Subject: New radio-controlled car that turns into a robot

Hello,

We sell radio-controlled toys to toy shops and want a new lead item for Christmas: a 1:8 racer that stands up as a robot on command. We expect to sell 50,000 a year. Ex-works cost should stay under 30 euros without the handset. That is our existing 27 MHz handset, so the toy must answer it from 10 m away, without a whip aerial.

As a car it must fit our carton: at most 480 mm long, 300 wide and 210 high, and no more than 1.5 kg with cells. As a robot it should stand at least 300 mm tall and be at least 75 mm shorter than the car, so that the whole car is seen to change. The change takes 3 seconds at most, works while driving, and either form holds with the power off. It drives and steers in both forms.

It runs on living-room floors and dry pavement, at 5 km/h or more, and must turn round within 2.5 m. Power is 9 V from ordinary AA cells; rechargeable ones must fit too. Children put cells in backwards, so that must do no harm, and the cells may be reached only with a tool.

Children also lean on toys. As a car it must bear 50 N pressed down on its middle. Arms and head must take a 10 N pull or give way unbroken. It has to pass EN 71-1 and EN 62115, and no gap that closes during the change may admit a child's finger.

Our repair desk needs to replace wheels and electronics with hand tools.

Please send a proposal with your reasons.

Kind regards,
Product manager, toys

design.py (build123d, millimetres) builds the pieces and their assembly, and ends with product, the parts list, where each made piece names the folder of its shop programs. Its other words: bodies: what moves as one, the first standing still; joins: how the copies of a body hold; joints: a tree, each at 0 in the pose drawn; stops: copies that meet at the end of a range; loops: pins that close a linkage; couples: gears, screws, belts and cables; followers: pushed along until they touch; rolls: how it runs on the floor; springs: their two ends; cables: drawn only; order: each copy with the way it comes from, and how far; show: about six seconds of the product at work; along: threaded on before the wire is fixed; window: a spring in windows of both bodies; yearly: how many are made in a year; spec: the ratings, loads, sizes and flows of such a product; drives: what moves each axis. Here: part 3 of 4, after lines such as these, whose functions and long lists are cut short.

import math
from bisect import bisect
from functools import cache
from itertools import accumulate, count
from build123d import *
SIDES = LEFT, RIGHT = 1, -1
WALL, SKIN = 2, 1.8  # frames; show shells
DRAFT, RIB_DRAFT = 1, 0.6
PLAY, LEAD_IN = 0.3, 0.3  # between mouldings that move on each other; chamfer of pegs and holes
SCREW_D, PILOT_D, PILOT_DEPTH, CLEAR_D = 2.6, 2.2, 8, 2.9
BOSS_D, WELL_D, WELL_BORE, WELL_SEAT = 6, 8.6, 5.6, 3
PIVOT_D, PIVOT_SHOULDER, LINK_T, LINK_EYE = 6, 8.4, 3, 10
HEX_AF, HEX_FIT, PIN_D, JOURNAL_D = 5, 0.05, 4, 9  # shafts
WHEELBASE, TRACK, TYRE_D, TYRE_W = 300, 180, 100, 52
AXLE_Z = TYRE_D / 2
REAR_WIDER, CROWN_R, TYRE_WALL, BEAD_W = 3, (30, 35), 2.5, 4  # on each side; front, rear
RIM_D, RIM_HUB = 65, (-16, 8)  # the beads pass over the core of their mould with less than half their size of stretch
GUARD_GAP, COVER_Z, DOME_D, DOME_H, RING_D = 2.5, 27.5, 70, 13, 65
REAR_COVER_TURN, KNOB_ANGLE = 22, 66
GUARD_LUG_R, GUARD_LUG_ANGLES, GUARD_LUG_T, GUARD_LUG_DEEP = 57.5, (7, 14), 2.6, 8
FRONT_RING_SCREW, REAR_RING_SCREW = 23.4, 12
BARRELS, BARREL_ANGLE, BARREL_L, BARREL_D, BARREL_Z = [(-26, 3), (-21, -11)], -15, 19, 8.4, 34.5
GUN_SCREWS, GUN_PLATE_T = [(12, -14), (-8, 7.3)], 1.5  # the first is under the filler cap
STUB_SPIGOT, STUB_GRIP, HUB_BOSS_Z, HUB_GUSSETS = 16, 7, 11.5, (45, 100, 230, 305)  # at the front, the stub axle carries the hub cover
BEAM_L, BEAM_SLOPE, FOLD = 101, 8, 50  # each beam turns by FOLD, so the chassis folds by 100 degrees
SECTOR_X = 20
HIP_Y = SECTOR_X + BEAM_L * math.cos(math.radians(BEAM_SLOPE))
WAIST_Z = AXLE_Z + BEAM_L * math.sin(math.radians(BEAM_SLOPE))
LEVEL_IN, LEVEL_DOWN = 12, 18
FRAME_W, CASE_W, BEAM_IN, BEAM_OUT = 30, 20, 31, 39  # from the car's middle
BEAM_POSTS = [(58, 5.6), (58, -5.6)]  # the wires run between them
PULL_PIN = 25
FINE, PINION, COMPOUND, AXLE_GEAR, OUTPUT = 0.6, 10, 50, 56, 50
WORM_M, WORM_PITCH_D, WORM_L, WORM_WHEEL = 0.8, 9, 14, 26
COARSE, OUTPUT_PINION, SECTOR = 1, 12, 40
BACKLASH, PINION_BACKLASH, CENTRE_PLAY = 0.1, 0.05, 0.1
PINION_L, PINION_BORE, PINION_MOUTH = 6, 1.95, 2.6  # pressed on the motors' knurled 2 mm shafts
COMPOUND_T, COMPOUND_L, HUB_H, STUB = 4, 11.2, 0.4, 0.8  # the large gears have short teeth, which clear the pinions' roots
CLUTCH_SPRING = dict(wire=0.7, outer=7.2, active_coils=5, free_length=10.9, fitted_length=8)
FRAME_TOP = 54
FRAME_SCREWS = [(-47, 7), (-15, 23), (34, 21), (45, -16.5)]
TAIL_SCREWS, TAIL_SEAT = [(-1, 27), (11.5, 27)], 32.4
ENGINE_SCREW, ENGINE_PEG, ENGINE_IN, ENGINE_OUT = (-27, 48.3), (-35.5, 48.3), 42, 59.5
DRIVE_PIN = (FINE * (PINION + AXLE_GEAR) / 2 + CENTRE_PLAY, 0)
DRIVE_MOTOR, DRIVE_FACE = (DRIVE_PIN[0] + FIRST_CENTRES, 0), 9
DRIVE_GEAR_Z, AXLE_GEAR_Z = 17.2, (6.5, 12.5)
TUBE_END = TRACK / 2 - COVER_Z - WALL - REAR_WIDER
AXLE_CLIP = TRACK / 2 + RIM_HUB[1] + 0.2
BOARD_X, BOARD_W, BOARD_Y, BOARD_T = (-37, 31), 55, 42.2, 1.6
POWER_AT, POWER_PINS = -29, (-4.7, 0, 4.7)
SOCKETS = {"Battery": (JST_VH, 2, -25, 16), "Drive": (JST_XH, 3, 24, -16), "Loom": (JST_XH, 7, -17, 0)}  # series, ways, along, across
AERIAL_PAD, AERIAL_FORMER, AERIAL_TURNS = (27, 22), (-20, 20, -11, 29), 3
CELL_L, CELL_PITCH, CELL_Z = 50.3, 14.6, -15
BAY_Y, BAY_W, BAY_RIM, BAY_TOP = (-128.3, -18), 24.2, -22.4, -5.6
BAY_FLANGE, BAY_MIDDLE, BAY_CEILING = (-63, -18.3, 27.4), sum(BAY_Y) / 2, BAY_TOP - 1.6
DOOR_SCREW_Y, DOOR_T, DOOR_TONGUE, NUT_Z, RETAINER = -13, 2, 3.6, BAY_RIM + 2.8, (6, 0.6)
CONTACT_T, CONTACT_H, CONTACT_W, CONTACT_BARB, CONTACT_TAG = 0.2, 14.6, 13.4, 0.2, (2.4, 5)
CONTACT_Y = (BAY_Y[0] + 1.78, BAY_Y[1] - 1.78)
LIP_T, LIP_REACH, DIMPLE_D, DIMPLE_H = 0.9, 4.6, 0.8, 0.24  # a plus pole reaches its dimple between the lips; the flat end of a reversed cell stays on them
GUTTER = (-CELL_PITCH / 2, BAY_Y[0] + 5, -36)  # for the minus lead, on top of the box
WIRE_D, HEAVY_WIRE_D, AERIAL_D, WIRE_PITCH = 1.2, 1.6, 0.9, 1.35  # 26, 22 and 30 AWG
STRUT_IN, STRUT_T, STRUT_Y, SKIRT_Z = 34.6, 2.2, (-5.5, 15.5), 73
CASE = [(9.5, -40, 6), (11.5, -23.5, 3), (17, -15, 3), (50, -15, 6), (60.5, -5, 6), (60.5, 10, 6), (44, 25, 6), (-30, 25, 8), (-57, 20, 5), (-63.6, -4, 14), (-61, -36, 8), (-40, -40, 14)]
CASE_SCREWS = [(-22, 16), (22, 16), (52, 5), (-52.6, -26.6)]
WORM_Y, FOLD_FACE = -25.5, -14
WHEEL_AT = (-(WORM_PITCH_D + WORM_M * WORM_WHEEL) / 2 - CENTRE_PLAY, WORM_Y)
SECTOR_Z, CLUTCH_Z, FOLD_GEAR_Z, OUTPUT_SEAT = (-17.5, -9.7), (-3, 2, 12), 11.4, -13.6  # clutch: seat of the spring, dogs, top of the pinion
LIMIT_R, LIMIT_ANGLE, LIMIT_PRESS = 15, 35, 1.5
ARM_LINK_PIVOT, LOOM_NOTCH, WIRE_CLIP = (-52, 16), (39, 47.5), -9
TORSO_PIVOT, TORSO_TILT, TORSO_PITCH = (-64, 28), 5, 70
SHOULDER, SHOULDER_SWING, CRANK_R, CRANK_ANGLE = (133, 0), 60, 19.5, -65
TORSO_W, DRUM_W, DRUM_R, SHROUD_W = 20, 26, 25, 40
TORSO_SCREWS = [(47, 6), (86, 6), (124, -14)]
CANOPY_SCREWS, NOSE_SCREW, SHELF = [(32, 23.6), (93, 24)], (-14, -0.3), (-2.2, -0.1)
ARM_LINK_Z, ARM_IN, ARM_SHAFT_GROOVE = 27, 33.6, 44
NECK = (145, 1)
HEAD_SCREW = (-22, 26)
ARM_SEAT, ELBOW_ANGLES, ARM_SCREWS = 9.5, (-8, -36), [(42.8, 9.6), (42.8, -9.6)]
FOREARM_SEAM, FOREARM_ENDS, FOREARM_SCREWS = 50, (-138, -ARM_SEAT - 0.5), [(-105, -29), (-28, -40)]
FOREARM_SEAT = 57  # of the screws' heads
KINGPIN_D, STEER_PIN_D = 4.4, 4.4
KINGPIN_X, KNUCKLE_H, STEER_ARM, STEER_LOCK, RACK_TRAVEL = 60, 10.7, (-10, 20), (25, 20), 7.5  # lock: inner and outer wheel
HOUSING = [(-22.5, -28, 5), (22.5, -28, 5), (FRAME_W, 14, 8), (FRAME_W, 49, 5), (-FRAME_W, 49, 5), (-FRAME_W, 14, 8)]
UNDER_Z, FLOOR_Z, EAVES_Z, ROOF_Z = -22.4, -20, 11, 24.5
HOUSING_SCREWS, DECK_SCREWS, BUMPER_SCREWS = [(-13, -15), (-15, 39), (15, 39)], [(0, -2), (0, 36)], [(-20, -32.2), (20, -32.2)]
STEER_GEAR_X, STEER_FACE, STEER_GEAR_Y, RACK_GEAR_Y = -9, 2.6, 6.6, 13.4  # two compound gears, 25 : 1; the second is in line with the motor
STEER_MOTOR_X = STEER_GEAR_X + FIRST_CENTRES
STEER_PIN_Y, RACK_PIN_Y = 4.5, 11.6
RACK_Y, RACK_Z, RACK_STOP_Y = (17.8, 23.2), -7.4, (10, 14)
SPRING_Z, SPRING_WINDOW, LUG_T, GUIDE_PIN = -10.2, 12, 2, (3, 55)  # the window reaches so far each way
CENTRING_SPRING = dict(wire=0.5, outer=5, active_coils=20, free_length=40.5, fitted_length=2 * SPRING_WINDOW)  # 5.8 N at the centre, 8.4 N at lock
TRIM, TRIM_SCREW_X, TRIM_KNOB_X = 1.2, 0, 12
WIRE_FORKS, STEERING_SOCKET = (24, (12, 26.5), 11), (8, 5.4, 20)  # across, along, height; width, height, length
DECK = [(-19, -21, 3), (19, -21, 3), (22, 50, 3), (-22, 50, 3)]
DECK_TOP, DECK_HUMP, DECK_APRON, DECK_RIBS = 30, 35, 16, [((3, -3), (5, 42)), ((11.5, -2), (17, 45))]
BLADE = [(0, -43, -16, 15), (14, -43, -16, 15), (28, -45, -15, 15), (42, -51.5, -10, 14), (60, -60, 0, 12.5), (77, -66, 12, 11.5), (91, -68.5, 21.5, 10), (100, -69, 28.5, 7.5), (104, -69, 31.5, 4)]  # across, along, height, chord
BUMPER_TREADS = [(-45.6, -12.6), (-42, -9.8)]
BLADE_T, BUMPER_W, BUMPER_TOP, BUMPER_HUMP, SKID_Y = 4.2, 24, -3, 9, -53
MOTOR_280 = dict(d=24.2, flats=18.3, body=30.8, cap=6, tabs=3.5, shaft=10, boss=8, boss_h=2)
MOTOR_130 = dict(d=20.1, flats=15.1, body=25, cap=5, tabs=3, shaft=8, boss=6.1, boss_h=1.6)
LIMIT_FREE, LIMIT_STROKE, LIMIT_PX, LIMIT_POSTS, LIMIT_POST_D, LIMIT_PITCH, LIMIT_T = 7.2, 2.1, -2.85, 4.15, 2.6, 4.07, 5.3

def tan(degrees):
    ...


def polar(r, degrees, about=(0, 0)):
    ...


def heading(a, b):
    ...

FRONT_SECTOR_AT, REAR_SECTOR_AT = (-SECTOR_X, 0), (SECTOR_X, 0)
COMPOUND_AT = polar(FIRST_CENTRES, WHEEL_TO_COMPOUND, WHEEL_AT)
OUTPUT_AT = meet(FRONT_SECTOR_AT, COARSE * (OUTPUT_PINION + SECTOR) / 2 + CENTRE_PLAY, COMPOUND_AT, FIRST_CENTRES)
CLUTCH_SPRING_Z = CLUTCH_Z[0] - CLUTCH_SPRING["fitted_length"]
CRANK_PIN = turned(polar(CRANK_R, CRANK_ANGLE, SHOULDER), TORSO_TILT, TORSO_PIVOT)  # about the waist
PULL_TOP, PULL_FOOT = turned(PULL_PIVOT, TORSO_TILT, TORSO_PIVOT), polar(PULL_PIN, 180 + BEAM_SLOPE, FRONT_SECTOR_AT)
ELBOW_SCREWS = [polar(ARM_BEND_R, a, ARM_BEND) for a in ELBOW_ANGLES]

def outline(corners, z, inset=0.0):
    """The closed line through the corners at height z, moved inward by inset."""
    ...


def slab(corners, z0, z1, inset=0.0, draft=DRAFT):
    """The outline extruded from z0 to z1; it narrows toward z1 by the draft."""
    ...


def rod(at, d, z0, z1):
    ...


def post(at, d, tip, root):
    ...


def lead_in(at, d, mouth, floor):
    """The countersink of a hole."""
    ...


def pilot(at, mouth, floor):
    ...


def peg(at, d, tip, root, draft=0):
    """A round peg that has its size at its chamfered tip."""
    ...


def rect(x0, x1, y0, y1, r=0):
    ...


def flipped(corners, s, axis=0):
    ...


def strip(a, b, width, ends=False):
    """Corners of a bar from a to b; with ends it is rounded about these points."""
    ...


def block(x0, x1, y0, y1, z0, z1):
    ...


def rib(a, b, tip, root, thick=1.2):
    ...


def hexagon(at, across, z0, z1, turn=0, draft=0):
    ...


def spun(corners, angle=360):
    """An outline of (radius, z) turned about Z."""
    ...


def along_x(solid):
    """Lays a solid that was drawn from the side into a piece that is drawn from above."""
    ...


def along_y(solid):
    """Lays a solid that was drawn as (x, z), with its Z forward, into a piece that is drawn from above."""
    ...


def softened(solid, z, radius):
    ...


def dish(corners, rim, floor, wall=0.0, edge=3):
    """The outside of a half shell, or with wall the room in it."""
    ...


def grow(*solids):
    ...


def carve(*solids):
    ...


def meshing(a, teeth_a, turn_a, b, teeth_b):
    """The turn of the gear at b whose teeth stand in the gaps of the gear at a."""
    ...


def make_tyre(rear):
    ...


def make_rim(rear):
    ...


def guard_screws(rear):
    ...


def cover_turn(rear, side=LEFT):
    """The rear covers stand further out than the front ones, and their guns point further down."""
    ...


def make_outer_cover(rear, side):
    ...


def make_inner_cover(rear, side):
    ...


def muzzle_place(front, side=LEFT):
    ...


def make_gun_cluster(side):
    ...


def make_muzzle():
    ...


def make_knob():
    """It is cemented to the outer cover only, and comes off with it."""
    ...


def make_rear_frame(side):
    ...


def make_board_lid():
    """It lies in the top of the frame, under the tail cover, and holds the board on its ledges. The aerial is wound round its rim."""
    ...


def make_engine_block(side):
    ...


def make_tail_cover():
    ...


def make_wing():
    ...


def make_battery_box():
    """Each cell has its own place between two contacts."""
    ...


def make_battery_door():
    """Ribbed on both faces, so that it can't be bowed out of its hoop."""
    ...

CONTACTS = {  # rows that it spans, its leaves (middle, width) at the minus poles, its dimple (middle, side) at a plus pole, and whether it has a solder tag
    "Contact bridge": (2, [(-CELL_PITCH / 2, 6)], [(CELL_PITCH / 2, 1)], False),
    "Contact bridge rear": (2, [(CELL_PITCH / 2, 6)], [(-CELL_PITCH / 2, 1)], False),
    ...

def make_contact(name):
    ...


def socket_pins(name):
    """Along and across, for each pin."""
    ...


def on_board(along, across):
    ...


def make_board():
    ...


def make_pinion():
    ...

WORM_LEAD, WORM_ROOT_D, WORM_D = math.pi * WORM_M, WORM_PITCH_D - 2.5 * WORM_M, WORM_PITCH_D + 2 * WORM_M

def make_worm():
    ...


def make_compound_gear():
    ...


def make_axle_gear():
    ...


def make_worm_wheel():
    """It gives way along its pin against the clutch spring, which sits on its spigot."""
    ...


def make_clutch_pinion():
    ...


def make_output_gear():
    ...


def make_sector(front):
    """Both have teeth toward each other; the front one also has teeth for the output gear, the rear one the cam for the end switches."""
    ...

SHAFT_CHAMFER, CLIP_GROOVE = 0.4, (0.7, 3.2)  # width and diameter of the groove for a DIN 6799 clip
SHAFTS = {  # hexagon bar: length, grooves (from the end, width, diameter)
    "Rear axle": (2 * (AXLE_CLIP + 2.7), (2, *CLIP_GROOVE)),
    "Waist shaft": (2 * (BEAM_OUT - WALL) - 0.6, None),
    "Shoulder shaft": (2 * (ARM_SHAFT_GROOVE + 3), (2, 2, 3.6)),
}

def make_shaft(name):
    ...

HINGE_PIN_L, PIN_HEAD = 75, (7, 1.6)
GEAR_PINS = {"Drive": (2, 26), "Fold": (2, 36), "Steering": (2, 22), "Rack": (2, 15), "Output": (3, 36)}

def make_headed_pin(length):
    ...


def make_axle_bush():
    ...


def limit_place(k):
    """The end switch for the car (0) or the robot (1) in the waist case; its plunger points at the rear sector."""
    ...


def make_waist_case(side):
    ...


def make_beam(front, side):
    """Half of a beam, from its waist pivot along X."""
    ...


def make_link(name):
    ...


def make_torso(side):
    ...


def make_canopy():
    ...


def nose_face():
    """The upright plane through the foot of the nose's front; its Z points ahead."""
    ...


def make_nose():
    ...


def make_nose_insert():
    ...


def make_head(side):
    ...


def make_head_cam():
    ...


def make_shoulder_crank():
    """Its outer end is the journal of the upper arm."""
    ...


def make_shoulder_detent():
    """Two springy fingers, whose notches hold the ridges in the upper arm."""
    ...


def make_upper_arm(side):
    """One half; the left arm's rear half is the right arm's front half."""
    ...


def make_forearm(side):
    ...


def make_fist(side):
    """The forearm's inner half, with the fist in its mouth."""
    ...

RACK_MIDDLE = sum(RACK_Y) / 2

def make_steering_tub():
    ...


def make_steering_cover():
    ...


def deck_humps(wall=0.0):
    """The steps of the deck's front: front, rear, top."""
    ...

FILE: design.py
def make_deck():
    spine = [(-5, -6, 1), (5, -6, 1), (13, 44, 1), (-13, 44, 1)]
    with BuildPart() as deck:
        grow(softened(slab(DECK, ROOF_Z, DECK_TOP, draft=12), DECK_TOP, 1.5), *deck_humps(), slab(spine, DECK_TOP - 0.5, DECK_TOP + 1, draft=35))
        grow(*(slab(flipped(strip(*line, 3), s), DECK_TOP - 0.2, DECK_TOP + high, draft=25) for line, high in zip(DECK_RIBS, (1.7, 0.8)) for s in (1, -1)))
        grow(slab(rect(-16, 16, DECK[0][1], DECK[0][1] + 1.4), ROOF_Z, DECK_APRON, draft=RIB_DRAFT))  # name plate
        carve(slab(DECK, ROOF_Z, DECK_TOP - SKIN, SKIN, 12), *deck_humps(SKIN))
        grow(*(post(at, 5.4, ROOF_Z - WALL - 0.1, DECK_TOP - 1) for at in DECK_SCREWS))
        carve(*(pilot(at, ROOF_Z - WALL - 0.1, DECK_TOP - 0.7) for at in DECK_SCREWS))
    return deck.part


def blade():
    rows, sections = [(-x, y, z, chord) for x, y, z, chord in BLADE[:0:-1]] + BLADE, []
    for k, (x, y, z, chord) in enumerate(rows):
        a, b = rows[max(k - 1, 0)], rows[min(k + 1, len(rows) - 1)]
        thick = BLADE_T * math.hypot(1, (b[2] - a[2]) / (b[0] - a[0])) * (0.35 + chord / 23)
        sections.append(Wire([Edge.make_ellipse(chord / 2, thick / 2, Plane((x, y, z), x_dir=(0, 1, 0), z_dir=(1, 0, 0)))]))
    return Solid.make_loft(sections)


def bumper_room():
    return slab(rect(-BUMPER_W, BUMPER_W, -46.5, HOUSING[0][1] - 0.2, 2.5), FLOOR_Z, 0, WALL - 0.4)


def make_bumper():
    seam, rear = BLADE[0][2] - 0.6, HOUSING[0][1] - 0.2
    ramp = lambda wall, foot: along_x(slab([(-48 + wall, foot), (rear + 1, foot), (rear + 1, BUMPER_TOP - wall), (rear - 6, BUMPER_TOP - wall), (-48 + wall, seam + 2.8 - wall)], -30, 30, draft=0))
    plan, hump = rect(-BUMPER_W, BUMPER_W, -47, rear, 2.5), rect(-17, 17, -38.6, rear - 0.5, 4.5)
    brow = lambda wall: along_x(slab([(-41 + wall, -12), (rear + 1, -12), (rear + 1, 12), (-31.5 + 1.2 * wall, 12), (-41 + wall, -2 - wall)], -30, 30, draft=0))  # the hump leans back
    with BuildPart() as bumper:
        grow(ramp(0, seam) & slab(plan, seam, 0), dish(hump, BUMPER_TOP - 5, BUMPER_HUMP, edge=3.5) & brow(0), blade())
        carve(ramp(2.4, FLOOR_Z) & bumper_room(), dish(hump, BUMPER_TOP - 8, BUMPER_HUMP, WALL, 3.5) & brow(WALL))
        carve(*(along_x(slab([(y, z), (y + 2.2, z), (y + 2.25, z + 4), (y - 0.05, z + 4)], -16, 16, draft=0)) for y, z in BUMPER_TREADS))
        grow(*(post(at, 5.6, FLOOR_Z, BUMPER_TOP - 1) for at in BUMPER_SCREWS))
        carve(*(pilot(at, FLOOR_Z, BUMPER_TOP - 2) for at in BUMPER_SCREWS))
    return bumper.part


KNUCKLE_FACE = TRACK / 2 - COVER_Z - WALL - KINGPIN_X  # seat of the inner wheel cover
KNUCKLE_HUB = TRACK / 2 + RIM_HUB[0] - PLAY - KINGPIN_X
KNUCKLE_BACK = 7  # the stub axle's clip lies here, inboard of the kingpin


def knuckle_holes():
    """The bore for the stub axle, and the pilots for the inner cover."""
    bore = rod((0, 0), PIN_D + 0.06, -KNUCKLE_BACK, 40).fuse(lead_in((0, 0), PIN_D + 0.06, KNUCKLE_HUB, 0))
    return [along_x(hole) for hole in (bore, *(post((y, 0), PILOT_D - 0.15, KNUCKLE_FACE - 7, 40) for y in (FRONT_RING_SCREW, -FRONT_RING_SCREW)))]


def make_knuckle():
    with BuildPart() as knuckle:
        for way in (1, -1):
            grow(peg((0, 0), KINGPIN_D, way * (KNUCKLE_H + 7), 0, RIB_DRAFT), peg(STEER_ARM, STEER_PIN_D, way * -RACK_Z, 0))
            grow(*(rib(polar(-3.7, a), polar(3.7, a), way * KNUCKLE_H, 0, 1.7) for a in (0, 90)))
        grow(along_x(rod((0, 0), 8, -KNUCKLE_BACK, KNUCKLE_HUB)), *(along_x(rod((y, 0), 5.6, KNUCKLE_FACE - 7, KNUCKLE_FACE)) for y in (FRONT_RING_SCREW, -FRONT_RING_SCREW)))
        grow(block(KNUCKLE_FACE - 6.5, KNUCKLE_FACE - 0.5, -FRONT_RING_SCREW, FRONT_RING_SCREW, -1.5, 1.5), slab(strip((0, 0), STEER_ARM, 8.4, True), -1.5, 1.5, draft=0))
        carve(*knuckle_holes())
    return knuckle.part


STUB_END = TRACK / 2 + RIM_HUB[1] + PLAY - KINGPIN_X  # from the kingpin to the stub axle's collar
STUB_GROOVE = STUB_END + KNUCKLE_BACK + 0.1
STUB_L = STUB_GROOVE + 2.4


def make_stub_axle():
    """The wheel runs behind its collar, and its knurled spigot carries the hub cover."""
    r, (collar, high) = PIN_D / 2, PIN_HEAD
    top = high + STUB_SPIGOT
    with BuildPart() as axle:
        grow(spun([(0, -STUB_L), (r - 0.4, -STUB_L), (r, 0.8 - STUB_L), (r, 0), (collar / 2, 0), (collar / 2, high, 0.5), (r, high), (r, top - 0.8), (r - 0.4, top), (0, top)]))
        carve(spun(rect(CLIP_GROOVE[1] / 2, 3, -STUB_GROOVE, -STUB_GROOVE - CLIP_GROOVE[0])))
    return axle.part


RACK_PITCH_Z = -FINE * PINION / 2 - CENTRE_PLAY


def make_rack():
    top, pin, pitch = RACK_PITCH_Z - 1.25 * FINE, KINGPIN_X + STEER_ARM[0], math.pi * FINE
    half = lambda up: pitch / 4 - BACKLASH / 2 - up * tan(20)
    tooth = [(-half(-1.25 * FINE), top), (half(-1.25 * FINE), top), (half(STUB * FINE), RACK_PITCH_Z + STUB * FINE), (-half(STUB * FINE), RACK_PITCH_Z + STUB * FINE)]
    y, lock, foot = RACK_MIDDLE, FRAME_W + RACK_TRAVEL - 0.1, SPRING_Z + 0.1
    lug = [(SPRING_WINDOW, RACK_Z), (SPRING_WINDOW, foot + 0.6), (SPRING_WINDOW + 0.6, foot), (SPRING_WINDOW + LUG_T, foot), (SPRING_WINDOW + LUG_T, RACK_Z)]
    with BuildPart() as rack:
        grow(block(-pin, pin, *RACK_Y, RACK_Z, top), *(slab(rect(s * (pin - 4), s * (pin + 4), 9.6, 26.8, 3.8), RACK_Z, top, draft=0) for s in (1, -1)))
        grow(*(Pos(STEER_MOTOR_X + (k + 0.5) * pitch, 0) * along_y(slab(tooth, -RACK_Y[0], -RACK_Y[1], draft=0)) for k in range(-6, 6)))
        grow(*(rib((s * 20.6, y), (s * 38.5, y), -0.2, top) for s in (1, -1)))  # skids under the cover's rim
        grow(*(slab(flipped([(lock - 0.7, RACK_STOP_Y[0]), (pin, RACK_STOP_Y[0]), (pin, y), (lock, y), (lock, RACK_STOP_Y[1])], s), RACK_Z, top, draft=0) for s in (1, -1)))  # stops against the tub's walls
        grow(*(along_y(slab(flipped(lug, s), -RACK_Y[0], -RACK_Y[1], draft=0)) for s in (1, -1)))  # chamfered lugs that reach over the spring's ends
        carve(*(slab(strip((s * pin, 13.6), (s * pin, 22.8), STEER_PIN_D + 0.2, True), RACK_Z, top, draft=0) for s in (1, -1)), guide_way(0.4))
    return rack.part


def guide_way(play, x0=-30, x1=30):
    return along_x(rod((RACK_MIDDLE, SPRING_Z), GUIDE_PIN[0] + play, x0, x1))


TRIM_EYE = SPRING_WINDOW + LUG_T + RACK_TRAVEL + TRIM + 0.3  # the rack's lugs stop short of the slide's eyes


def make_trim_slide():
    """It carries the centring spring on a guide pin: two cheeks take the spring's ends, and two eyes hold the pin."""
    y, top, end = RACK_MIDDLE, SPRING_Z - CENTRING_SPRING["outer"] / 2 - 0.2, TRIM_EYE + 2.2
    plan = rect(-end, end, *RACK_Y)
    with BuildPart() as slide:
        grow(slab(plan, FLOOR_Z, top, draft=RIB_DRAFT))
        carve(slab(plan, FLOOR_Z, top - 1.4, 1.3, RIB_DRAFT))
        grow(post((TRIM_SCREW_X, y), 4.8, FLOOR_Z, top - 1), post((TRIM_KNOB_X, y), 3.2, FLOOR_Z - 5, top - 1))
        for s in (1, -1):
            grow(block(s * SPRING_WINDOW, s * (SPRING_WINDOW + LUG_T), RACK_Y[0] + 0.1, RACK_Y[1] - 0.1, top, SPRING_Z - 0.1))
            grow(slab(rect(s * TRIM_EYE, s * (end - 0.1), RACK_Y[0] + 0.1, RACK_Y[1] - 0.1), top, RACK_Z - 0.15, draft=RIB_DRAFT))
        carve(pilot((TRIM_SCREW_X, y), FLOOR_Z, top - 0.8), guide_way(0.1))
    return slide.part


def make_spring(sizes):
    with BuildPart() as spring:
        with BuildSketch():
            Circle(sizes["outer"] / 2)
            Circle(sizes["outer"] / 2 - sizes["wire"], mode=Mode.SUBTRACT)
        extrude(amount=sizes["fitted_length"])
    return spring.part


# ---- Bought parts


def make_socket(name):
    series, _, _, across = SOCKETS[name]
    rows, pin, (front, back) = [y - across for _, y in socket_pins(name)], series["pin"] / 2, series["body"]
    half = rows[-1] + series["end"]
    with BuildPart() as header:
        grow(block(front, back, -half, half, 0, series["high"]), block(front + 0.8, back - 0.8, 0.4 - half, half - 0.4, series["high"], series["plugged"]))
        grow(*(block(-pin, pin, y - pin, y + pin, -3.4, 0) for y in rows))
    return header.part


def make_steering_socket():
    """The receptacle with the loom's plug in it; its two collars lie on either side of the housing's wall."""
    wide, high, long = STEERING_SOCKET
    with BuildPart() as connector:
        grow(block(-wide / 2, wide / 2, -long / 2, long / 2, -high / 2, high / 2))
        grow(*(block(-wide / 2 - 1.5, wide / 2 + 1.5, s * 1.2, s * 2.2, -high / 2, high / 2) for s in (1, -1)))
        grow(block(-1.5, 1.5, 3, long / 2 - 1, high / 2, high / 2 + 1.8))  # latch
    return connector.part


def make_motor(m):
    can = lambda d, z0, z1: rod((0, 0), d, z0, z1) & block(-d, d, (m["d"] - d - m["flats"]) / 2, (m["flats"] + d - m["d"]) / 2, z0, z1)
    with BuildPart() as motor:
        grow(can(m["d"], 0, m["cap"] - m["body"]))
        fillet(motor.faces().sort_by(Axis.Z)[-1].edges(), 0.9)
        grow(can(m["d"] - 1, m["cap"] - m["body"], -m["body"]), rod((0, 0), m["boss"], -m["body"] - m["tabs"] / 2, m["boss_h"]))
        grow(*(block(x - 0.2, x + 0.2, -m["d"] / 20, m["d"] / 20, -m["body"], -m["body"] - m["tabs"]) for x in (0.33 * m["d"], -0.33 * m["d"])))
        carve(rod((0, 0), 2.04, -m["boss_h"] - 1, m["boss_h"]))
    return motor.part


def make_motor_shaft(m):
    with BuildPart() as shaft:
        grow(rod((0, 0), 2, -m["boss_h"] - 0.9, m["shaft"]))
        chamfer(shaft.edges().group_by(Axis.Z)[-1], 0.2)
    return shaft.part


def make_limit_switch():
    middle = LIMIT_T / 2
    with BuildPart() as case:
        grow(block(-6.65, 6.65, -1.5, 5, 0, LIMIT_T), *(block(x - 0.25, x + 0.25, -5, -1.5, middle - 0.6, middle + 0.6) for x in (-LIMIT_PITCH, 0, LIMIT_PITCH)))
        grow(*(peg((s * LIMIT_POSTS, 0), LIMIT_POST_D, -1.5, 1) for s in SIDES))
        carve(along_y(rod((LIMIT_PX, middle), 1.8, -5, -1.8)))
    return case.part


def make_limit_plunger():
    with BuildPart() as plunger:
        grow(along_y(rod((LIMIT_PX, LIMIT_T / 2), 1.7, -LIMIT_FREE, -4)))
        fillet(plunger.edges().group_by(Axis.Y)[-1], 0.75)
    return plunger.part


def make_power_switch():
    with BuildPart() as body:
        grow(block(-6.35, 6.35, -3.45, 3.45, 0, 8), *(block(x - 0.6, x + 0.6, -0.2, 0.2, -3.2, 0) for x in POWER_PINS))
        carve(block(-4.1, 4.1, -1.6, 1.6, 7, 8))
    return body.part


def make_power_lever():
    with BuildPart() as lever:
        grow(block(-4, 0, -1.5, 1.5, 7.05, 12))
    return lever.part


def make_cell():
    with BuildPart() as cell:
        grow(spun([(0, 0), (6.75, 0), (7.15, 0.5), (7.15, 48.6), (6.75, 49.1), (2.55, 49.1), (2.55, CELL_L), (0, CELL_L)]))
    return cell.part


def make_screw(length, d=SCREW_D, head=4.9, high=2.16, pointed=True):
    """Pan-head screw with a cross recess; a head of 8 is the washer-head kind."""
    r, pan = d / 2, min(head, 5.6) / 2
    flange = [(head / 2, 0), (head / 2, 0.6), (pan - 0.3, 0.6)] if head > 6 else [(pan, 0)]
    with BuildPart() as screw:
        grow(spun([(0, -length), (0.25 if pointed else r - 0.35, -length), (r, (2.08 if pointed else 0.36) - length), (r, 0), *flange, (pan - 0.3 * (head > 6), high / 2 + 0.15), (pan * 0.67, high), (0, high)]))
        carve(block(-1.3, 1.3, -0.3, 0.3, high - 1.2, high), block(-0.3, 0.3, -1.3, 1.3, high - 1.2, high))
    return screw.part


def make_nut():
    with BuildPart() as nut:
        grow(hexagon((0, 0), 5.5, 0, 2.4))
        Hole(1.5)
    return nut.part


def make_retainer():
    """It grips the door screw's thread, and keeps the screw in the door."""
    with BuildPart() as washer:
        grow(rod((0, 0), RETAINER[0], 0, RETAINER[1]))
        Hole(1.5)
    return washer.part


def make_dowel(d, length):
    with BuildPart() as dowel:
        grow(rod((0, 0), d, 0, length))
        chamfer(dowel.edges().filter_by(GeomType.CIRCLE), d / 10)
    return dowel.part


def make_clip():
    with BuildPart() as clip:
        grow(rod((0, 0), 7, 0, 0.6))
        carve(rod((0, 0), 3.2, 0, 0.6), block(0, 4, -1.35, 1.35, 0, 0.6))
    return clip.part


# ---- Where everything stands

SIDE, OVER = Plane.YZ.location, Rot(180, 0, 0)
REAR, FRONT = Pos(0, WHEELBASE / 2, AXLE_Z), Pos(0, -WHEELBASE / 2, AXLE_Z)
FRAME_AT, WAIST = REAR * SIDE, Pos(0, 0, WAIST_Z) * SIDE
REAR_BEAM, FRONT_BEAM = WAIST * Pos(REAR_SECTOR_AT) * Rot(0, 0, -BEAM_SLOPE), WAIST * Pos(FRONT_SECTOR_AT) * Rot(0, 0, 180 + BEAM_SLOPE)
TORSO_AT = WAIST * Pos(TORSO_PIVOT) * Rot(0, 0, TORSO_TILT)
CANOPY_AT, NECK_AT = TORSO_AT * Rot(-90, 0, 0), TORSO_AT * Pos(NECK)
ARMS_AT = TORSO_AT * Pos(SHOULDER) * Rot(0, 0, -TORSO_TILT)
STEERING = FRONT * Rot(-90, 0, 0)
BOARD_AT = REAR * Pos(0, sum(BOARD_X) / 2, BOARD_Y + BOARD_T) * Rot(0, 0, 90) * OVER
SWITCH_AT = REAR * Pos(0, POWER_AT, BOARD_Y + BOARD_T) * Rot(0, 0, 90)
WHEELS = [(rear, side) for rear in (False, True) for side in SIDES]


def facing(at, z, side):
    """At that distance from the middle, with Z pointing to that side."""
    return Pos(*at, side * z) * Rot(90 - 90 * side, 0, 0)


def wheel_at(rear, side):
    return (REAR if rear else FRONT) * Pos(side * TRACK / 2, 0, 0) * SIDE


def cover_at(rear, side):
    return wheel_at(rear, side) * cover_turn(rear, side)


def arm_at(side):
    return ARMS_AT * Rot(0, -90 * side, 0)


def link_at(a, b, z):
    return WAIST * Pos(*a, z) * Rot(0, 0, heading(a, b))


def gear_at(frame, at, z, turn):
    return frame * Pos(*at, z) * Rot(0, 0, turn)


def socket_at(name):
    return BOARD_AT * Pos(*on_board(*SOCKETS[name][2:]), BOARD_T)


def contact_at(x, y, faces):
    """With its back at y, and its leaves toward the rear (1) or the front (-1)."""
    return REAR * Pos(x, y, CELL_Z) * Rot(0, 0, 90 + 90 * faces) * Rot(90, 0, 0)


# Each gear is turned so that its teeth stand in the gaps of the one before it
DRIVE_TURN = meshing((0, 0), AXLE_GEAR, 0, DRIVE_PIN, PINION)
OUTPUT_TURN = meshing(FRONT_SECTOR_AT, SECTOR, 0, OUTPUT_AT, OUTPUT_PINION)
FOLD_TURN = meshing(OUTPUT_AT, OUTPUT, OUTPUT_TURN, COMPOUND_AT, PINION)
CLUTCH_TURN = meshing(COMPOUND_AT, COMPOUND, FOLD_TURN, WHEEL_AT, PINION)
WORM_TURN = 180 - 180 * WORM_L / WORM_LEAD + WORM_WHEEL * CLUTCH_TURN
STEER_GEAR, STEER_MOTOR = (STEER_GEAR_X, 0), (STEER_MOTOR_X, 0)
STEER_TURN = meshing(STEER_MOTOR, COMPOUND, 90, STEER_GEAR, PINION)
STEERING_SOCKET_Y = HOUSING[3][1] - WALL / 2 - 0.1
DRIVE_MOTOR_AT, FOLD_MOTOR_AT = gear_at(FRAME_AT, DRIVE_MOTOR, DRIVE_FACE, 90), WAIST * Pos(0, FOLD_FACE) * Rot(90, 0, 0)
STEER_MOTOR_AT = STEERING * Pos(*STEER_MOTOR, STEER_FACE)

CELL_ROWS = [(k * CELL_PITCH, 1 if k else -1) for k in (-1, 0, 1)]  # across, and the way that the plus poles point
CELL_SEATS = [plate - DIMPLE_H - CELL_L for plate in (-CONTACT_T / 2, CONTACT_Y[1] - BAY_MIDDLE - CONTACT_T)]
LEVEL_ENDS = [((s * (SECTOR_X - LEVEL_IN), -LEVEL_DOWN), (s * (HIP_Y - LEVEL_IN), AXLE_Z - WAIST_Z - LEVEL_DOWN)) for s in (1, -1)]
EYE = LINK_T + PLAY

SCREWS_8 = {
    "frame": [FRAME_AT * facing(at, WELL_SEAT, RIGHT) for at in FRAME_SCREWS],
    "engine": [FRAME_AT * facing(ENGINE_SCREW, ENGINE_IN - WALL, s) * OVER for s in SIDES],
    "ring": [wheel_at(r, s) * facing((x * (REAR_RING_SCREW if r else FRONT_RING_SCREW), 0), -COVER_Z - REAR_WIDER * r, s) for r, s in WHEELS for x in (1, -1)],
    "guard": [wheel_at(r, s) * facing(guard_screws(r)[0], GUARD_LUG_T, s) for r, s in WHEELS],
    "louvre": [wheel_at(True, s) * facing(guard_screws(True)[1], GUARD_LUG_T, s) for s in SIDES],
    "gun": [cover_at(r, s) * facing(at, COVER_Z, s) * OVER for r, s in WHEELS for at in GUN_SCREWS],
    "case": [WAIST * facing(at, WELL_SEAT, RIGHT) for at in CASE_SCREWS],
    "beam": [beam * facing(at, WELL_SEAT, RIGHT) for beam in (REAR_BEAM, FRONT_BEAM) for at in BEAM_POSTS],
    "torso": [TORSO_AT * facing(at, WELL_SEAT, RIGHT) for at in TORSO_SCREWS],
    "canopy": [CANOPY_AT * Pos(x, s * y, SHELF[0]) * OVER for x, y in CANOPY_SCREWS for s in SIDES] + [CANOPY_AT * Pos(NOSE_SCREW[0], 0, NOSE_SCREW[1] - WALL) * OVER],
    "head": [NECK_AT * facing(HEAD_SCREW, WELL_SEAT, RIGHT)],
    "arm": [arm_at(s) * facing(at, WELL_SEAT, RIGHT) for s in SIDES for at in ARM_SCREWS],
    "forearm": [ARMS_AT * facing(at, FOREARM_SEAT, s) * OVER for s in SIDES for at in FOREARM_SCREWS],
    "housing": [FRONT * facing(at, WELL_SEAT, RIGHT) for at in HOUSING_SCREWS],
    "bumper": [FRONT * Pos(*at, UNDER_Z) * OVER for at in BUMPER_SCREWS],
    "trim": [FRONT * Pos(TRIM_SCREW_X, RACK_MIDDLE, UNDER_Z) * OVER],
}
WASHER_SCREWS = {
    "level waist": [WAIST * facing(ends[0], BEAM_IN + EYE, s) for ends in LEVEL_ENDS for s in SIDES],
    "level rear": [WAIST * facing(LEVEL_ENDS[0][1], BEAM_IN + EYE, s) for s in SIDES],
    "level front": [WAIST * facing(LEVEL_ENDS[1][1], BEAM_IN + EYE, s) for s in SIDES],
    "arm link": [WAIST * facing(ARM_LINK_PIVOT, ARM_LINK_Z + EYE, s) for s in SIDES],
    "torso link": [WAIST * facing(PULL_TOP, TORSO_W + 1 + EYE, s) for s in SIDES],
    "deck": [FRONT * Pos(*at, ROOF_Z - WALL - 0.1) * OVER for at in DECK_SCREWS],
}
TAIL_SCREWS_AT = [FRAME_AT * facing(at, STRUT_IN + STRUT_T + 0.1, s) for s in SIDES for at in TAIL_SCREWS]
ELBOW_SCREWS_AT = [arm_at(s) * facing(at, ARM_SEAT, -s) for s in SIDES for at in ELBOW_SCREWS]

if __name__ == "__main__":
    front_tyre, rear_tyre, muzzle, knob, bush, clip, cell = make_tyre(False), make_tyre(True), make_muzzle(), make_knob(), make_axle_bush(), make_clip(), make_cell()
    front_rim, rear_rim, stub, hinge_pin, waist_shaft = make_rim(False), make_rim(True), make_stub_axle(), make_headed_pin(HINGE_PIN_L), make_shaft("Waist shaft")
    pinion, compound, motor, rotor = make_pinion(), make_compound_gear(), make_motor(MOTOR_280), make_motor_shaft(MOTOR_280)
    contact_link, limit, plunger, fold_pin = make_contact("Contact link"), make_limit_switch(), make_limit_plunger(), make_dowel(*GEAR_PINS["Fold"])
    level_link, torso_link, arm_link, crank, knuckle = make_link("Level link"), make_link("Torso link"), make_link("Arm link"), make_shoulder_crank(), make_knuckle()
    detent, screw_8, screw_12, screw_25, washer_screw = make_shoulder_detent(), make_screw(8), make_screw(12), make_screw(25), make_screw(6, head=8)
    assembly = Compound(
        children=[
            FRAME_AT * make_rear_frame(LEFT),  # Rear frame left-1
            FRAME_AT * make_rear_frame(RIGHT),  # Rear frame right-1
            FRAME_AT * make_engine_block(LEFT),  # Engine block left-1
            FRAME_AT * make_engine_block(RIGHT),  # Engine block right-1
            REAR * make_tail_cover(),  # Tail cover-1
            REAR * make_wing(),  # Wing-1
            REAR * make_battery_box(),  # Battery box-1
            REAR * Pos(0, 0, BAY_RIM) * make_battery_door(),  # Battery door-1
            REAR * Pos(0, DOOR_SCREW_Y, BAY_RIM - DOOR_T) * OVER * make_screw(8, 3, 5.6, 2.4, False),  # Door screw-1
            REAR * Pos(0, DOOR_SCREW_Y, BAY_RIM) * make_retainer(),  # Door retainer-1
            REAR * Pos(0, DOOR_SCREW_Y, NUT_Z) * make_nut(),  # Door nut-1
            contact_at(-CELL_PITCH, CONTACT_Y[0], 1) * make_contact("Contact terminal"),  # Contact terminal-1
            contact_at(CELL_PITCH / 2, CONTACT_Y[0], 1) * make_contact("Contact bridge"),  # Contact bridge-1
            contact_at(-CELL_PITCH / 2, CONTACT_Y[1], -1) * make_contact("Contact bridge rear"),  # Contact bridge rear-1
            contact_at(CELL_PITCH, CONTACT_Y[1], -1) * make_contact("Contact plus"),  # Contact plus-1
            *[contact_at(x, BAY_MIDDLE - plus * CONTACT_T / 2, plus) * contact_link for x, plus in CELL_ROWS],  # Contact link
            *[REAR * Pos(x, BAY_MIDDLE, CELL_Z) * Rot(-90 * plus, 0, 0) * Pos(0, 0, z) * cell for x, plus in CELL_ROWS for z in CELL_SEATS],  # Cell
            BOARD_AT * make_board(),  # Board-1
            REAR * make_board_lid(),  # Board lid-1
            socket_at("Battery") * make_socket("Battery"),  # Battery socket-1
            socket_at("Drive") * make_socket("Drive"),  # Drive socket-1
            socket_at("Loom") * make_socket("Loom"),  # Loom socket-1
            SWITCH_AT * make_power_switch(),  # Power switch-1
            SWITCH_AT * make_power_lever(),  # Power lever-1
            *[at * motor for at in (DRIVE_MOTOR_AT, FOLD_MOTOR_AT)],  # Motor 280
            *[at * rotor for at in (DRIVE_MOTOR_AT, FOLD_MOTOR_AT)],  # Motor 280 shaft
            STEER_MOTOR_AT * make_motor(MOTOR_130),  # Motor 130-1
            STEER_MOTOR_AT * make_motor_shaft(MOTOR_130),  # Motor 130 shaft-1
            gear_at(FRAME_AT, DRIVE_MOTOR, DRIVE_FACE + MOTOR_280["shaft"] - PINION_L, meshing(DRIVE_PIN, COMPOUND, DRIVE_TURN, DRIVE_MOTOR, PINION)) * pinion,  # Pinion-1
            gear_at(STEERING, STEER_MOTOR, STEER_FACE + MOTOR_130["shaft"] - PINION_L, meshing(STEER_GEAR, COMPOUND, STEER_TURN, STEER_MOTOR, PINION)) * pinion,  # Pinion-2
            gear_at(FRAME_AT, DRIVE_PIN, DRIVE_GEAR_Z, DRIVE_TURN) * OVER * compound,  # Compound gear-1
            gear_at(WAIST, COMPOUND_AT, FOLD_GEAR_Z, FOLD_TURN) * OVER * compound,  # Compound gear-2
            gear_at(STEERING, STEER_GEAR, STEER_GEAR_Y, STEER_TURN) * compound,  # Compound gear-3
            gear_at(STEERING, STEER_MOTOR, RACK_GEAR_Y, 90) * compound,  # Compound gear-4
            FRAME_AT * Pos(*DRIVE_PIN, -1.9) * make_dowel(*GEAR_PINS["Drive"]),  # Drive gear pin-1
            FRAME_AT * make_axle_gear(),  # Axle gear-1
            FRAME_AT * make_shaft("Rear axle"),  # Rear axle-1
            *[FRAME_AT * facing((0, 0), TUBE_END + 0.2, s) * bush for s in SIDES],  # Axle bush
            *[FRAME_AT * facing((0, 0), AXLE_CLIP + 0.05, s) * clip for s in SIDES],  # Axle clip
            *[FRONT * SIDE * facing((0, 0), KINGPIN_X + STUB_END - STUB_GROOVE - 0.65, s) * clip for s in SIDES],  # Stub clip
            *[wheel_at(False, s) * front_tyre for s in SIDES],  # Front tyre
            *[wheel_at(True, s) * rear_tyre for s in SIDES],  # Rear tyre
            *[wheel_at(False, s) * facing((0, 0), 0, s) * front_rim for s in SIDES],  # Front rim
            *[wheel_at(True, s) * facing((0, 0), 0, s) * rear_rim for s in SIDES],  # Rear rim
            wheel_at(False, LEFT) * make_outer_cover(False, LEFT),  # Front cover left-1
            wheel_at(False, RIGHT) * make_outer_cover(False, RIGHT),  # Front cover right-1
            wheel_at(True, LEFT) * make_outer_cover(True, LEFT),  # Rear cover left-1
            wheel_at(True, RIGHT) * make_outer_cover(True, RIGHT),  # Rear cover right-1
            wheel_at(False, LEFT) * make_inner_cover(False, LEFT),  # Front inner cover left-1
            wheel_at(False, RIGHT) * make_inner_cover(False, RIGHT),  # Front inner cover right-1
            wheel_at(True, LEFT) * make_inner_cover(True, LEFT),  # Rear inner cover left-1
            wheel_at(True, RIGHT) * make_inner_cover(True, RIGHT),  # Rear inner cover right-1
            *[cover_at(r, LEFT) * make_gun_cluster(LEFT) for r in (False, True)],  # Gun cluster left
            *[cover_at(r, RIGHT) * make_gun_cluster(RIGHT) for r in (False, True)],  # Gun cluster right
            *[cover_at(r, s) * muzzle_place(at, s) * muzzle for r, s in WHEELS for at in BARRELS],  # Muzzle
            *[wheel_at(True, s) * Rot(0, 0, KNOB_ANGLE) * Pos(TYRE_D / 2 + GUARD_GAP + SKIN, 0) * Rot(0, 90, 0) * Rot(0, 0, 90 - 90 * s) * knob for s in SIDES],  # Mudguard knob
            WAIST * make_waist_case(LEFT),  # Waist case left-1
            WAIST * make_waist_case(RIGHT),  # Waist case right-1
            gear_at(FOLD_MOTOR_AT, (0, 0), FOLD_FACE - WORM_Y - WORM_L / 2, WORM_TURN) * make_worm(),  # Worm-1
            gear_at(WAIST, WHEEL_AT, 0, CLUTCH_TURN) * make_worm_wheel(),  # Worm wheel-1
            gear_at(WAIST, WHEEL_AT, 0, CLUTCH_TURN) * make_clutch_pinion(),  # Clutch pinion-1
            WAIST * Pos(*WHEEL_AT, CLUTCH_SPRING_Z) * make_spring(CLUTCH_SPRING),  # Clutch spring-1
            gear_at(WAIST, OUTPUT_AT, 0, OUTPUT_TURN) * make_output_gear(),  # Output gear-1
            *[WAIST * Pos(*at, -17.1) * fold_pin for at in (WHEEL_AT, COMPOUND_AT)],  # Fold gear pin
            WAIST * Pos(*OUTPUT_AT, -18.9) * make_dowel(*GEAR_PINS["Output"]),  # Output gear pin-1
            WAIST * Pos(FRONT_SECTOR_AT) * make_sector(True),  # Front sector-1
            WAIST * Pos(REAR_SECTOR_AT) * make_sector(False),  # Rear sector-1
            *[WAIST * limit_place(k) * limit for k in (0, 1)],  # End switch
            *[WAIST * limit_place(k) * Pos(0, LIMIT_PRESS * (k - 1)) * plunger for k in (0, 1)],  # End switch plunger
            *[beam * waist_shaft for beam in (REAR_BEAM, FRONT_BEAM)],  # Waist shaft
            REAR_BEAM * make_beam(False, LEFT),  # Rear beam left-1
            REAR_BEAM * make_beam(False, RIGHT),  # Rear beam right-1
            FRONT_BEAM * make_beam(True, LEFT),  # Front beam left-1
            FRONT_BEAM * make_beam(True, RIGHT),  # Front beam right-1
            *[beam * Pos(BEAM_L, 0, BEAM_OUT) * hinge_pin for beam in (REAR_BEAM, FRONT_BEAM)],  # Hinge pin
            *[link_at(*ends, s * (BEAM_IN + LINK_T / 2 + 0.1)) * Rot(180 * k, 0, 0) * level_link for k, ends in enumerate(LEVEL_ENDS) for s in SIDES],  # Level link
            *[link_at(PULL_TOP, PULL_FOOT, s * (TORSO_W + 1 + LINK_T / 2 + 0.1)) * torso_link for s in SIDES],  # Torso link
            *[link_at(ARM_LINK_PIVOT, CRANK_PIN, s * (ARM_LINK_Z + LINK_T / 2 + 0.1)) * arm_link for s in SIDES],  # Arm link
            TORSO_AT * make_torso(LEFT),  # Torso left-1
            TORSO_AT * make_torso(RIGHT),  # Torso right-1
            TORSO_AT * Pos(0, 0, -18) * make_dowel(PIN_D, 36),  # Torso pin-1
            CANOPY_AT * make_canopy(),  # Canopy-1
            CANOPY_AT * make_nose(),  # Nose-1
            CANOPY_AT * nose_face() * make_nose_insert(),  # Nose insert-1
            NECK_AT * make_head(LEFT),  # Head left-1
            NECK_AT * make_head(RIGHT),  # Head right-1
            TORSO_AT * Pos(SHOULDER) * make_head_cam(),  # Head cam-1
            ARMS_AT * Rot(0, 0, 90) * make_shaft("Shoulder shaft"),  # Shoulder shaft-1
            *[gear_at(TORSO_AT, SHOULDER, 0, CRANK_ANGLE) * facing((0, 0), 0, s) * crank for s in SIDES],  # Shoulder crank
            *[ARMS_AT * facing((0, 0), 0, s) * detent for s in SIDES],  # Shoulder detent
            *[arm_at(s) * make_upper_arm(RIGHT) for s in SIDES],  # Upper arm cap
            *[arm_at(s) * make_upper_arm(LEFT) for s in SIDES],  # Upper arm base
            ARMS_AT * make_forearm(LEFT),  # Forearm left-1
            ARMS_AT * make_forearm(RIGHT),  # Forearm right-1
            ARMS_AT * make_fist(LEFT),  # Fist left-1
            ARMS_AT * make_fist(RIGHT),  # Fist right-1
            FRONT * make_steering_tub(),  # Steering tub-1
            FRONT * make_steering_cover(),  # Steering cover-1
            FRONT * make_deck(),  # Deck-1
            FRONT * make_bumper(),  # Bumper-1
            *[FRONT * Pos(s * KINGPIN_X, 0) * Rot(0, 90 - 90 * s, 0) * knuckle for s in SIDES],  # Knuckle
            *[FRONT * SIDE * facing((0, 0), KINGPIN_X + STUB_END, s) * stub for s in SIDES],  # Stub axle
            FRONT * make_rack(),  # Rack-1
            FRONT * make_trim_slide(),  # Trim slide-1
            FRONT * SIDE * Pos(RACK_MIDDLE, SPRING_Z, -SPRING_WINDOW) * make_spring(CENTRING_SPRING),  # Centring spring-1
            FRONT * SIDE * Pos(RACK_MIDDLE, SPRING_Z, -GUIDE_PIN[1] / 2) * make_dowel(*GUIDE_PIN),  # Guide pin-1
            STEERING * Pos(*STEER_GEAR, STEER_PIN_Y) * make_dowel(*GEAR_PINS["Steering"]),  # Steering gear pin-1
            STEERING * Pos(*STEER_MOTOR, RACK_PIN_Y) * make_dowel(*GEAR_PINS["Rack"]),  # Rack gear pin-1
            FRONT * Pos(0, STEERING_SOCKET_Y) * make_steering_socket(),  # Steering socket-1
            *[at * screw_8 for places in SCREWS_8.values() for at in places],  # Screw 8
            *[at * washer_screw for places in WASHER_SCREWS.values() for at in places],  # Washer screw
            *[at * screw_12 for at in TAIL_SCREWS_AT],  # Screw 12
            *[at * screw_25 for at in ELBOW_SCREWS_AT],  # Screw 25
        ]
    )


# ---- The product


def xyz(frame, *at):
    return [round(v, 3) for v in (frame * Pos(at)).position]


def way(frame, *along):
    return [round(a - b, 4) for a, b in zip((frame * Pos(along)).position, frame.position)]


def copies(name, *numbers):
    return [f"{name}-{k}" for k in numbers]


def ones(*names):
    return [f"{name}-1" for name in names]


def numbered(name, groups):
    """The copies of a screw, by use: each with its place."""
    numbers = count(1)
    return {use: [(f"{name}-{next(numbers)}", at) for at in places] for use, places in groups.items()}


SCREW = {**numbered("Screw 8", SCREWS_8), **numbered("Washer screw", WASHER_SCREWS), **numbered("Screw 12", {"tail": TAIL_SCREWS_AT}), **numbered("Screw 25", {"elbow": ELBOW_SCREWS_AT})}
X, Y, Z = [1, 0, 0], [0, 1, 0], [0, 0, 1]
RIGHTWARD, AHEAD, BELOW = [-1, 0, 0], [0, -1, 0], [0, 0, -1]
HAND, OUTWARD = {LEFT: "left", RIGHT: "right"}, {LEFT: X, RIGHT: RIGHTWARD}
RED, BLACK, WHITE = "#c0282c plastic", "#22282b plastic", "white plastic"


def screws(*uses, part=slice(None)):
    return [name for use in uses for name, _ in SCREW[use][part]]


def share(k, each):
    return slice(k * each, (k + 1) * each)


def put(names, come=None, travel=0):
    return {"put": names if isinstance(names, list) else [names], **({"from": come, "travel": travel} if come else {})}


def screw_in(use, travel, part=slice(None)):
    return [put(name, way(at, 0, 0, 1), travel) for name, at in SCREW[use][part]]


def group(name, *steps):
    return {"group": name, "steps": list(steps)}


def wheel_names(k):
    rear, side = WHEELS[k]
    end = "Rear" if rear else "Front"
    return dict(
        rim=f"{end} rim-{k % 2 + 1}", tyre=f"{end} tyre-{k % 2 + 1}", inner=f"{end} inner cover {HAND[side]}-1", outer=f"{end} cover {HAND[side]}-1",
        guns=f"Gun cluster {HAND[side]}-{rear + 1}", muzzles=copies("Muzzle", 2 * k + 1, 2 * k + 2),
    )


def covers(k):
    n = wheel_names(k)
    return [n["inner"], n["outer"], n["guns"], *n["muzzles"], *screws("ring", "gun", part=share(k, 2)), *screws("guard", part=share(k, 1))]


def wheel_steps(k):
    n, (rear, side) = wheel_names(k), WHEELS[k]
    out, inward, wheel, cover = OUTWARD[side], OUTWARD[-side], f"@wheel {k + 1}", f"@cover {k + 1}"
    muzzles = put(n["muzzles"], way(cover_at(rear, side) * muzzle_place(BARRELS[0], side), 0, 0, 1), 6)
    more = [put(f"Mudguard knob-{k - 1}", [0, *polar(1, KNOB_ANGLE)], 12)] if rear else [put(f"Stub axle-{k + 1}", inward, 20), put(wheel, inward, 70)]
    if rear:
        fitting = [put(wheel, out, 60), put(f"Axle clip-{k - 1}", AHEAD, 10), put(cover, out, 45), *screw_in("louvre", 25, share(k - 2, 1))]
    else:
        fitting = [put(cover, out, 70), put(f"Stub clip-{k + 1}", AHEAD, 10)]
    return [
        group(f"wheel {k + 1}", put(n["rim"]), put(n["tyre"], out, 60)),
        group(f"cover {k + 1}", put(n["guns"]), muzzles, put(n["outer"], out, 45), *screw_in("gun", 25, share(k, 2)), *more),
        put(n["inner"], out, 70), *screw_in("ring", 45, share(k, 2)), *fitting, *screw_in("guard", 12, share(k, 1)),
    ]


def arm_steps(k):
    side = SIDES[k]
    halves = [{"put": [f"Upper arm {half}-{k + 1}"], "path": [[0, 3 * s * side, 0], [50 * side, 0, 0]]} for half, s in (("base", -1), ("cap", 1))]
    return [*(put(f"Shoulder {piece}-{k + 1}", OUTWARD[side], 30) for piece in ("crank", "detent")), *halves, *screw_in("arm", 30, share(k, 2))]


def forearm_steps(k):
    side = SIDES[k]
    built = group(f"forearm {k + 1}", put(f"Fist {HAND[side]}-1"), put(f"Forearm {HAND[side]}-1", OUTWARD[side], 30), *screw_in("forearm", 22, share(k, 2)))
    return [built, put(f"@forearm {k + 1}", OUTWARD[side], 50), *screw_in("elbow", 30, share(k, 2))]


def hinge(name, on, moves, frame, at=(0, 0), **more):
    return {"name": name, "type": "hinge", "on": on, "moves": moves, "at": xyz(frame, *at), "axis": way(frame, 0, 0, 1), **more}


def pinned(a, b, at):
    return {"between": [a, b], "at": xyz(WAIST, *at), "axis": X}


def geared(follows, drive, ratio, *between):
    return {"follows": follows, "drive": drive, "ratio": ratio, "between": list(between)}


def made(material, finish, *names, **more):
    return {name: {"folder": name.lower().replace(" ", "_"), "material": material, "finish": finish, **more} for name in names}


def pair(*names):
    return [f"{name} {hand}" for name in names for hand in HAND.values()]


def run(body, frame, *points):
    return [(body, Vector(xyz(frame, *at))) for at in points]


def lead(colour, *runs, d=WIRE_D):
    """A wire that flows through the points of its runs."""
    bodies, points = zip(*(point for one in runs for point in one))
    legs = [(b - a).normalized() for a, b in zip(points, points[1:])]
    ways = [(a + b).normalized() for a, b in zip(legs[:1] + legs, legs + legs[-1:])]
    return {"d": d, "finish": f"{colour} plastic", "through": [[body, list(at), [round(v, 3) for v in along]] for body, at, along in zip(bodies, points, ways)]}


def plugged(name, pin, *further):
    """The start of a wire: down out of that pin of a plug, and on through the rear frame."""
    (x, z), y = socket_pins(name)[pin], BOARD_Y - SOCKETS[name][0]["plugged"]
    return run("rear frame", FRAME_AT, (x, y, z), (x, y - 1.5, z), *further)


def loom(pin):
    """One of the seven wires that lie side by side: in a fold that lets the board be lifted out, in a loop over the hip, and between the rear beam's posts."""
    z, post_x = (pin - 3) * WIRE_PITCH, BEAM_POSTS[0][0]
    spare = [(-22.5, 10), (-26.6, 5.5), (-30.7, 10), (-30.7, 26.5), (-34.8, 31), (-38.9, 26.5), (-42, 18), (-49, 13.4), (-53, 12.6)]
    start = plugged("Loom", pin, (-21.6, 24.5, z * 1.4), *((x, y, z) for x, y in spare), (-59, 16, z + 2), (-62, 20, z + 12))
    return start + run("rear beam", REAR_BEAM, *((x, y, z + CASE_W + 5.6) for x, y in ((post_x + 6.5, 0.3), (post_x - 5, 0))))


def into_case(pin):
    """One of the fold's five wires, on through the notch in the waist case's seam."""
    z, (front, rear), floor = 1.1 + pin * WIRE_PITCH, LOOM_NOTCH, CASE[3][1]
    return loom(pin) + run("waist", WAIST, (rear + 7, floor - 2, z + 4), (rear - 0.5, floor - 1.6, z), (front + 3.5, floor + 1, z), (front + 0.8, floor + 4.6, z))


def to_switch(k, terminal, *before):
    frame = WAIST * limit_place(k)
    return run("waist", WAIST, *before) + run("waist", frame, (terminal, -4, 9), (terminal, -4, LIMIT_T / 2 + 0.6))


def to_plug(k):
    """Through the clip on the waist case, along the front beam, and in a loop behind the ankle to the steering's plug."""
    off, post_x, end = (k - 0.5) * WIRE_PITCH, BEAM_POSTS[0][0], STEERING_SOCKET_Y + STEERING_SOCKET[2] / 2
    rear = run("rear beam", REAR_BEAM, (40, -1, CASE_W + 7 + off), (27, -4, CASE_W + 5 + off))
    case = run("waist", WAIST, *((x, WIRE_CLIP, CASE_W + z + off) for x, z in ((13, 2.2), (5, 2), (-5, 2), (-11, 2.4))))
    front = run("front beam", FRONT_BEAM, *((x, y, CASE_W + 7.5 + off) for x, y in ((17, 8), (PULL_PIN + 2, 7), (44, 0.5), (post_x - 4, 0), (post_x + 4, 0))))
    return rear + case + front + run("steering housing", FRONT, (19 + off, 60, 14), (7 + off, 65, 9), (1 + 2 * off, 63.5, 1.8), (2 * off, end + 1.5, 0), (2 * off, end, 0))


def to_steering(k):
    """From the socket through the two forks and under the bulkheads to a terminal of the steering motor."""
    off, tab, end = (k - 0.5) * WIRE_PITCH, STEER_MOTOR_X + (2 * k - 1) * 0.33 * MOTOR_130["d"], STEERING_SOCKET_Y - STEERING_SOCKET[2] / 2
    x, (front, rear), high = WIRE_FORKS
    side = [(12, 33, 9), (21.5, 32, high + 0.7), (x, rear + 1.5, high + 0.7), (x, rear - 2, high + 0.7), (x, front + 2, high + 0.7), (x, front - 1.5, high + 0.5), (23.2, 7.2, 6), (22, 3.5, 1.3), (21.5, -2, 1), (21, -12.5, 1.2)]
    last = [(18, -17.5, 8), (11, -19, 9.3), (4, -21.8, 8.8), (tab, -24, 6)] if k == 0 else [(19.3, -19.5, 5), (17.3, -23.4, 4.6)]
    return run("steering housing", FRONT, (2 * off, end, 0), (2 * off, end - 1.5, 0.2), (3 + 2 * off, 33.4, 4.5), *((a, b, c + off) for a, b, c in side), *last, (tab, -24.2, 1))


def aerial():
    """480 mm of wire: up from the board through the lid's notch, and round the lid's rim, far from the motors."""
    (y, x), rim, steps = AERIAL_PAD, outline(rect(*AERIAL_FORMER, 6), 0, -AERIAL_D / 2 - 0.1), 40
    turns = [(*tuple(rim.position_at((0.58 + k / steps) % 1))[:2], FRAME_TOP + 0.6 + k / steps * AERIAL_D * 1.05) for k in range(AERIAL_TURNS * steps)]
    return run("rear frame", REAR, (x, y, BOARD_Y + BOARD_T), (x, y, FRAME_TOP - 4), (x - 0.6, y + 0.6, FRAME_TOP), (x - 4, y + 2.2, FRAME_TOP + 1.2), *turns)


MOTOR_280_NAME, MOTOR_130_NAME = (
    f"small brushed DC motor {size}, 6 V, {rpm} rpm, knurled shaft, with varistor, capacitors and chokes in its end cap" for size, rpm in ((280, 9500), (130, 12500))
)
LIMIT_NAME, POWER_NAME = "long-stroke microswitch with pin plunger and two posts, 13.3 x 6.5 x 5.3, 2 A 12 V DC", "slide switch SPDT, 12.7 x 6.9, 4 mm travel, lever 4, 4 A 28 V DC"
SOCKET_COPIES = [f"{name} socket-1" for name in SOCKETS]
CONTACT_COPIES = [*ones(*CONTACTS), *copies("Contact link", 2, 3)]
TAB_280, TAB_Z = 0.33 * MOTOR_280["d"], MOTOR_280["body"] + 2.2
HEAVY_LEADS = [  # to the cells and the drive motor, each with a loop that lets the board be lifted out
    ("black", plugged("Battery", 0, (-27, 14, 14), (-31, 7, 22), (-37, 1, 16), (-37, 2, 0)),
     run("rear frame", REAR, *((GUTTER[0], y, BAY_TOP + z) for y, z in ((-42, 2.4), (-50, -0.9), (-54, -0.9), (-108, -0.9), (-112, -0.9), (-118, 1.4))), (-11.5, -122.5, -3.9), (-CELL_PITCH, CONTACT_Y[0] + CONTACT_T, -3.9))),
    ("red", plugged("Battery", 1, (-23, 13, 17), (-16, 6, 16), (-9, 11, 17), (-13, 16, 20), (-20, 13, 23.5), (-24, 5, 22), (-24, -1, 17)), run("rear frame", REAR, (CELL_PITCH, CONTACT_Y[1] - CONTACT_T, -3.9))),
    ("red", plugged("Drive", 0, (20, 23, -20), (9, 16, -21), (13, 7, -23), (27, 11, -24), (DRIVE_MOTOR[0] - 1.2, TAB_280, DRIVE_FACE - TAB_Z))),
    ("blue", plugged("Drive", 2, (21, 24, -14), (13, 18, -14), (17, 12, -17), (31, 14.5, -22), (42, 11, -24), (47.5, 0, -24), (44.5, -7, -24), (DRIVE_MOTOR[0] + 1.2, -TAB_280, DRIVE_FACE - TAB_Z))),
]
LEVEL_BODIES = [f"{end} level link {HAND[s]}" for end in ("rear", "front") for s in SIDES]

product = {
    "name": "Radio-controlled transforming robot car 1:8",
    "yearly": 50000,
    "pieces": {
        **made("ABS", RED, *pair("Front cover", "Rear cover", "Front inner cover", "Rear inner cover", "Forearm"), "Tail cover", "Canopy", "Deck"),
        **made("ABS", BLACK, *pair("Rear frame", "Gun cluster", "Waist case", "Rear beam", "Front beam", "Torso", "Head", "Fist")),
        **made("ABS", BLACK, "Battery box", "Battery door", "Board lid", "Mudguard knob", "Nose", "Upper arm cap", "Upper arm base", "Steering tub", "Steering cover", "Trim slide"),
        **made("ABS", "chrome", *pair("Engine block"), "Muzzle", "Nose insert"),
        **made("PP", BLACK, "Wing", "Bumper"),
        **made("rubber NR", "black rubber", "Front tyre", "Rear tyre"),
        **made("PA6", BLACK, "Front rim", "Rear rim", "Knuckle"),
        **made("PA6-GF30", BLACK, "Level link", "Torso link", "Arm link", "Head cam", "Compound gear", "Output gear", "Front sector", "Rear sector"),
        **made("acetal (POM)", BLACK, "Shoulder crank", "Shoulder detent", "Rack", "Axle bush"),
        **made("acetal (POM)", WHITE, "Axle gear", "Clutch pinion"),
        **made("PA6", WHITE, "Worm wheel"),
        **made("brass C360", "brass", "Pinion", "Worm"),
        **made("free-cutting steel 11SMnPb30", "zinc steel", *SHAFTS),
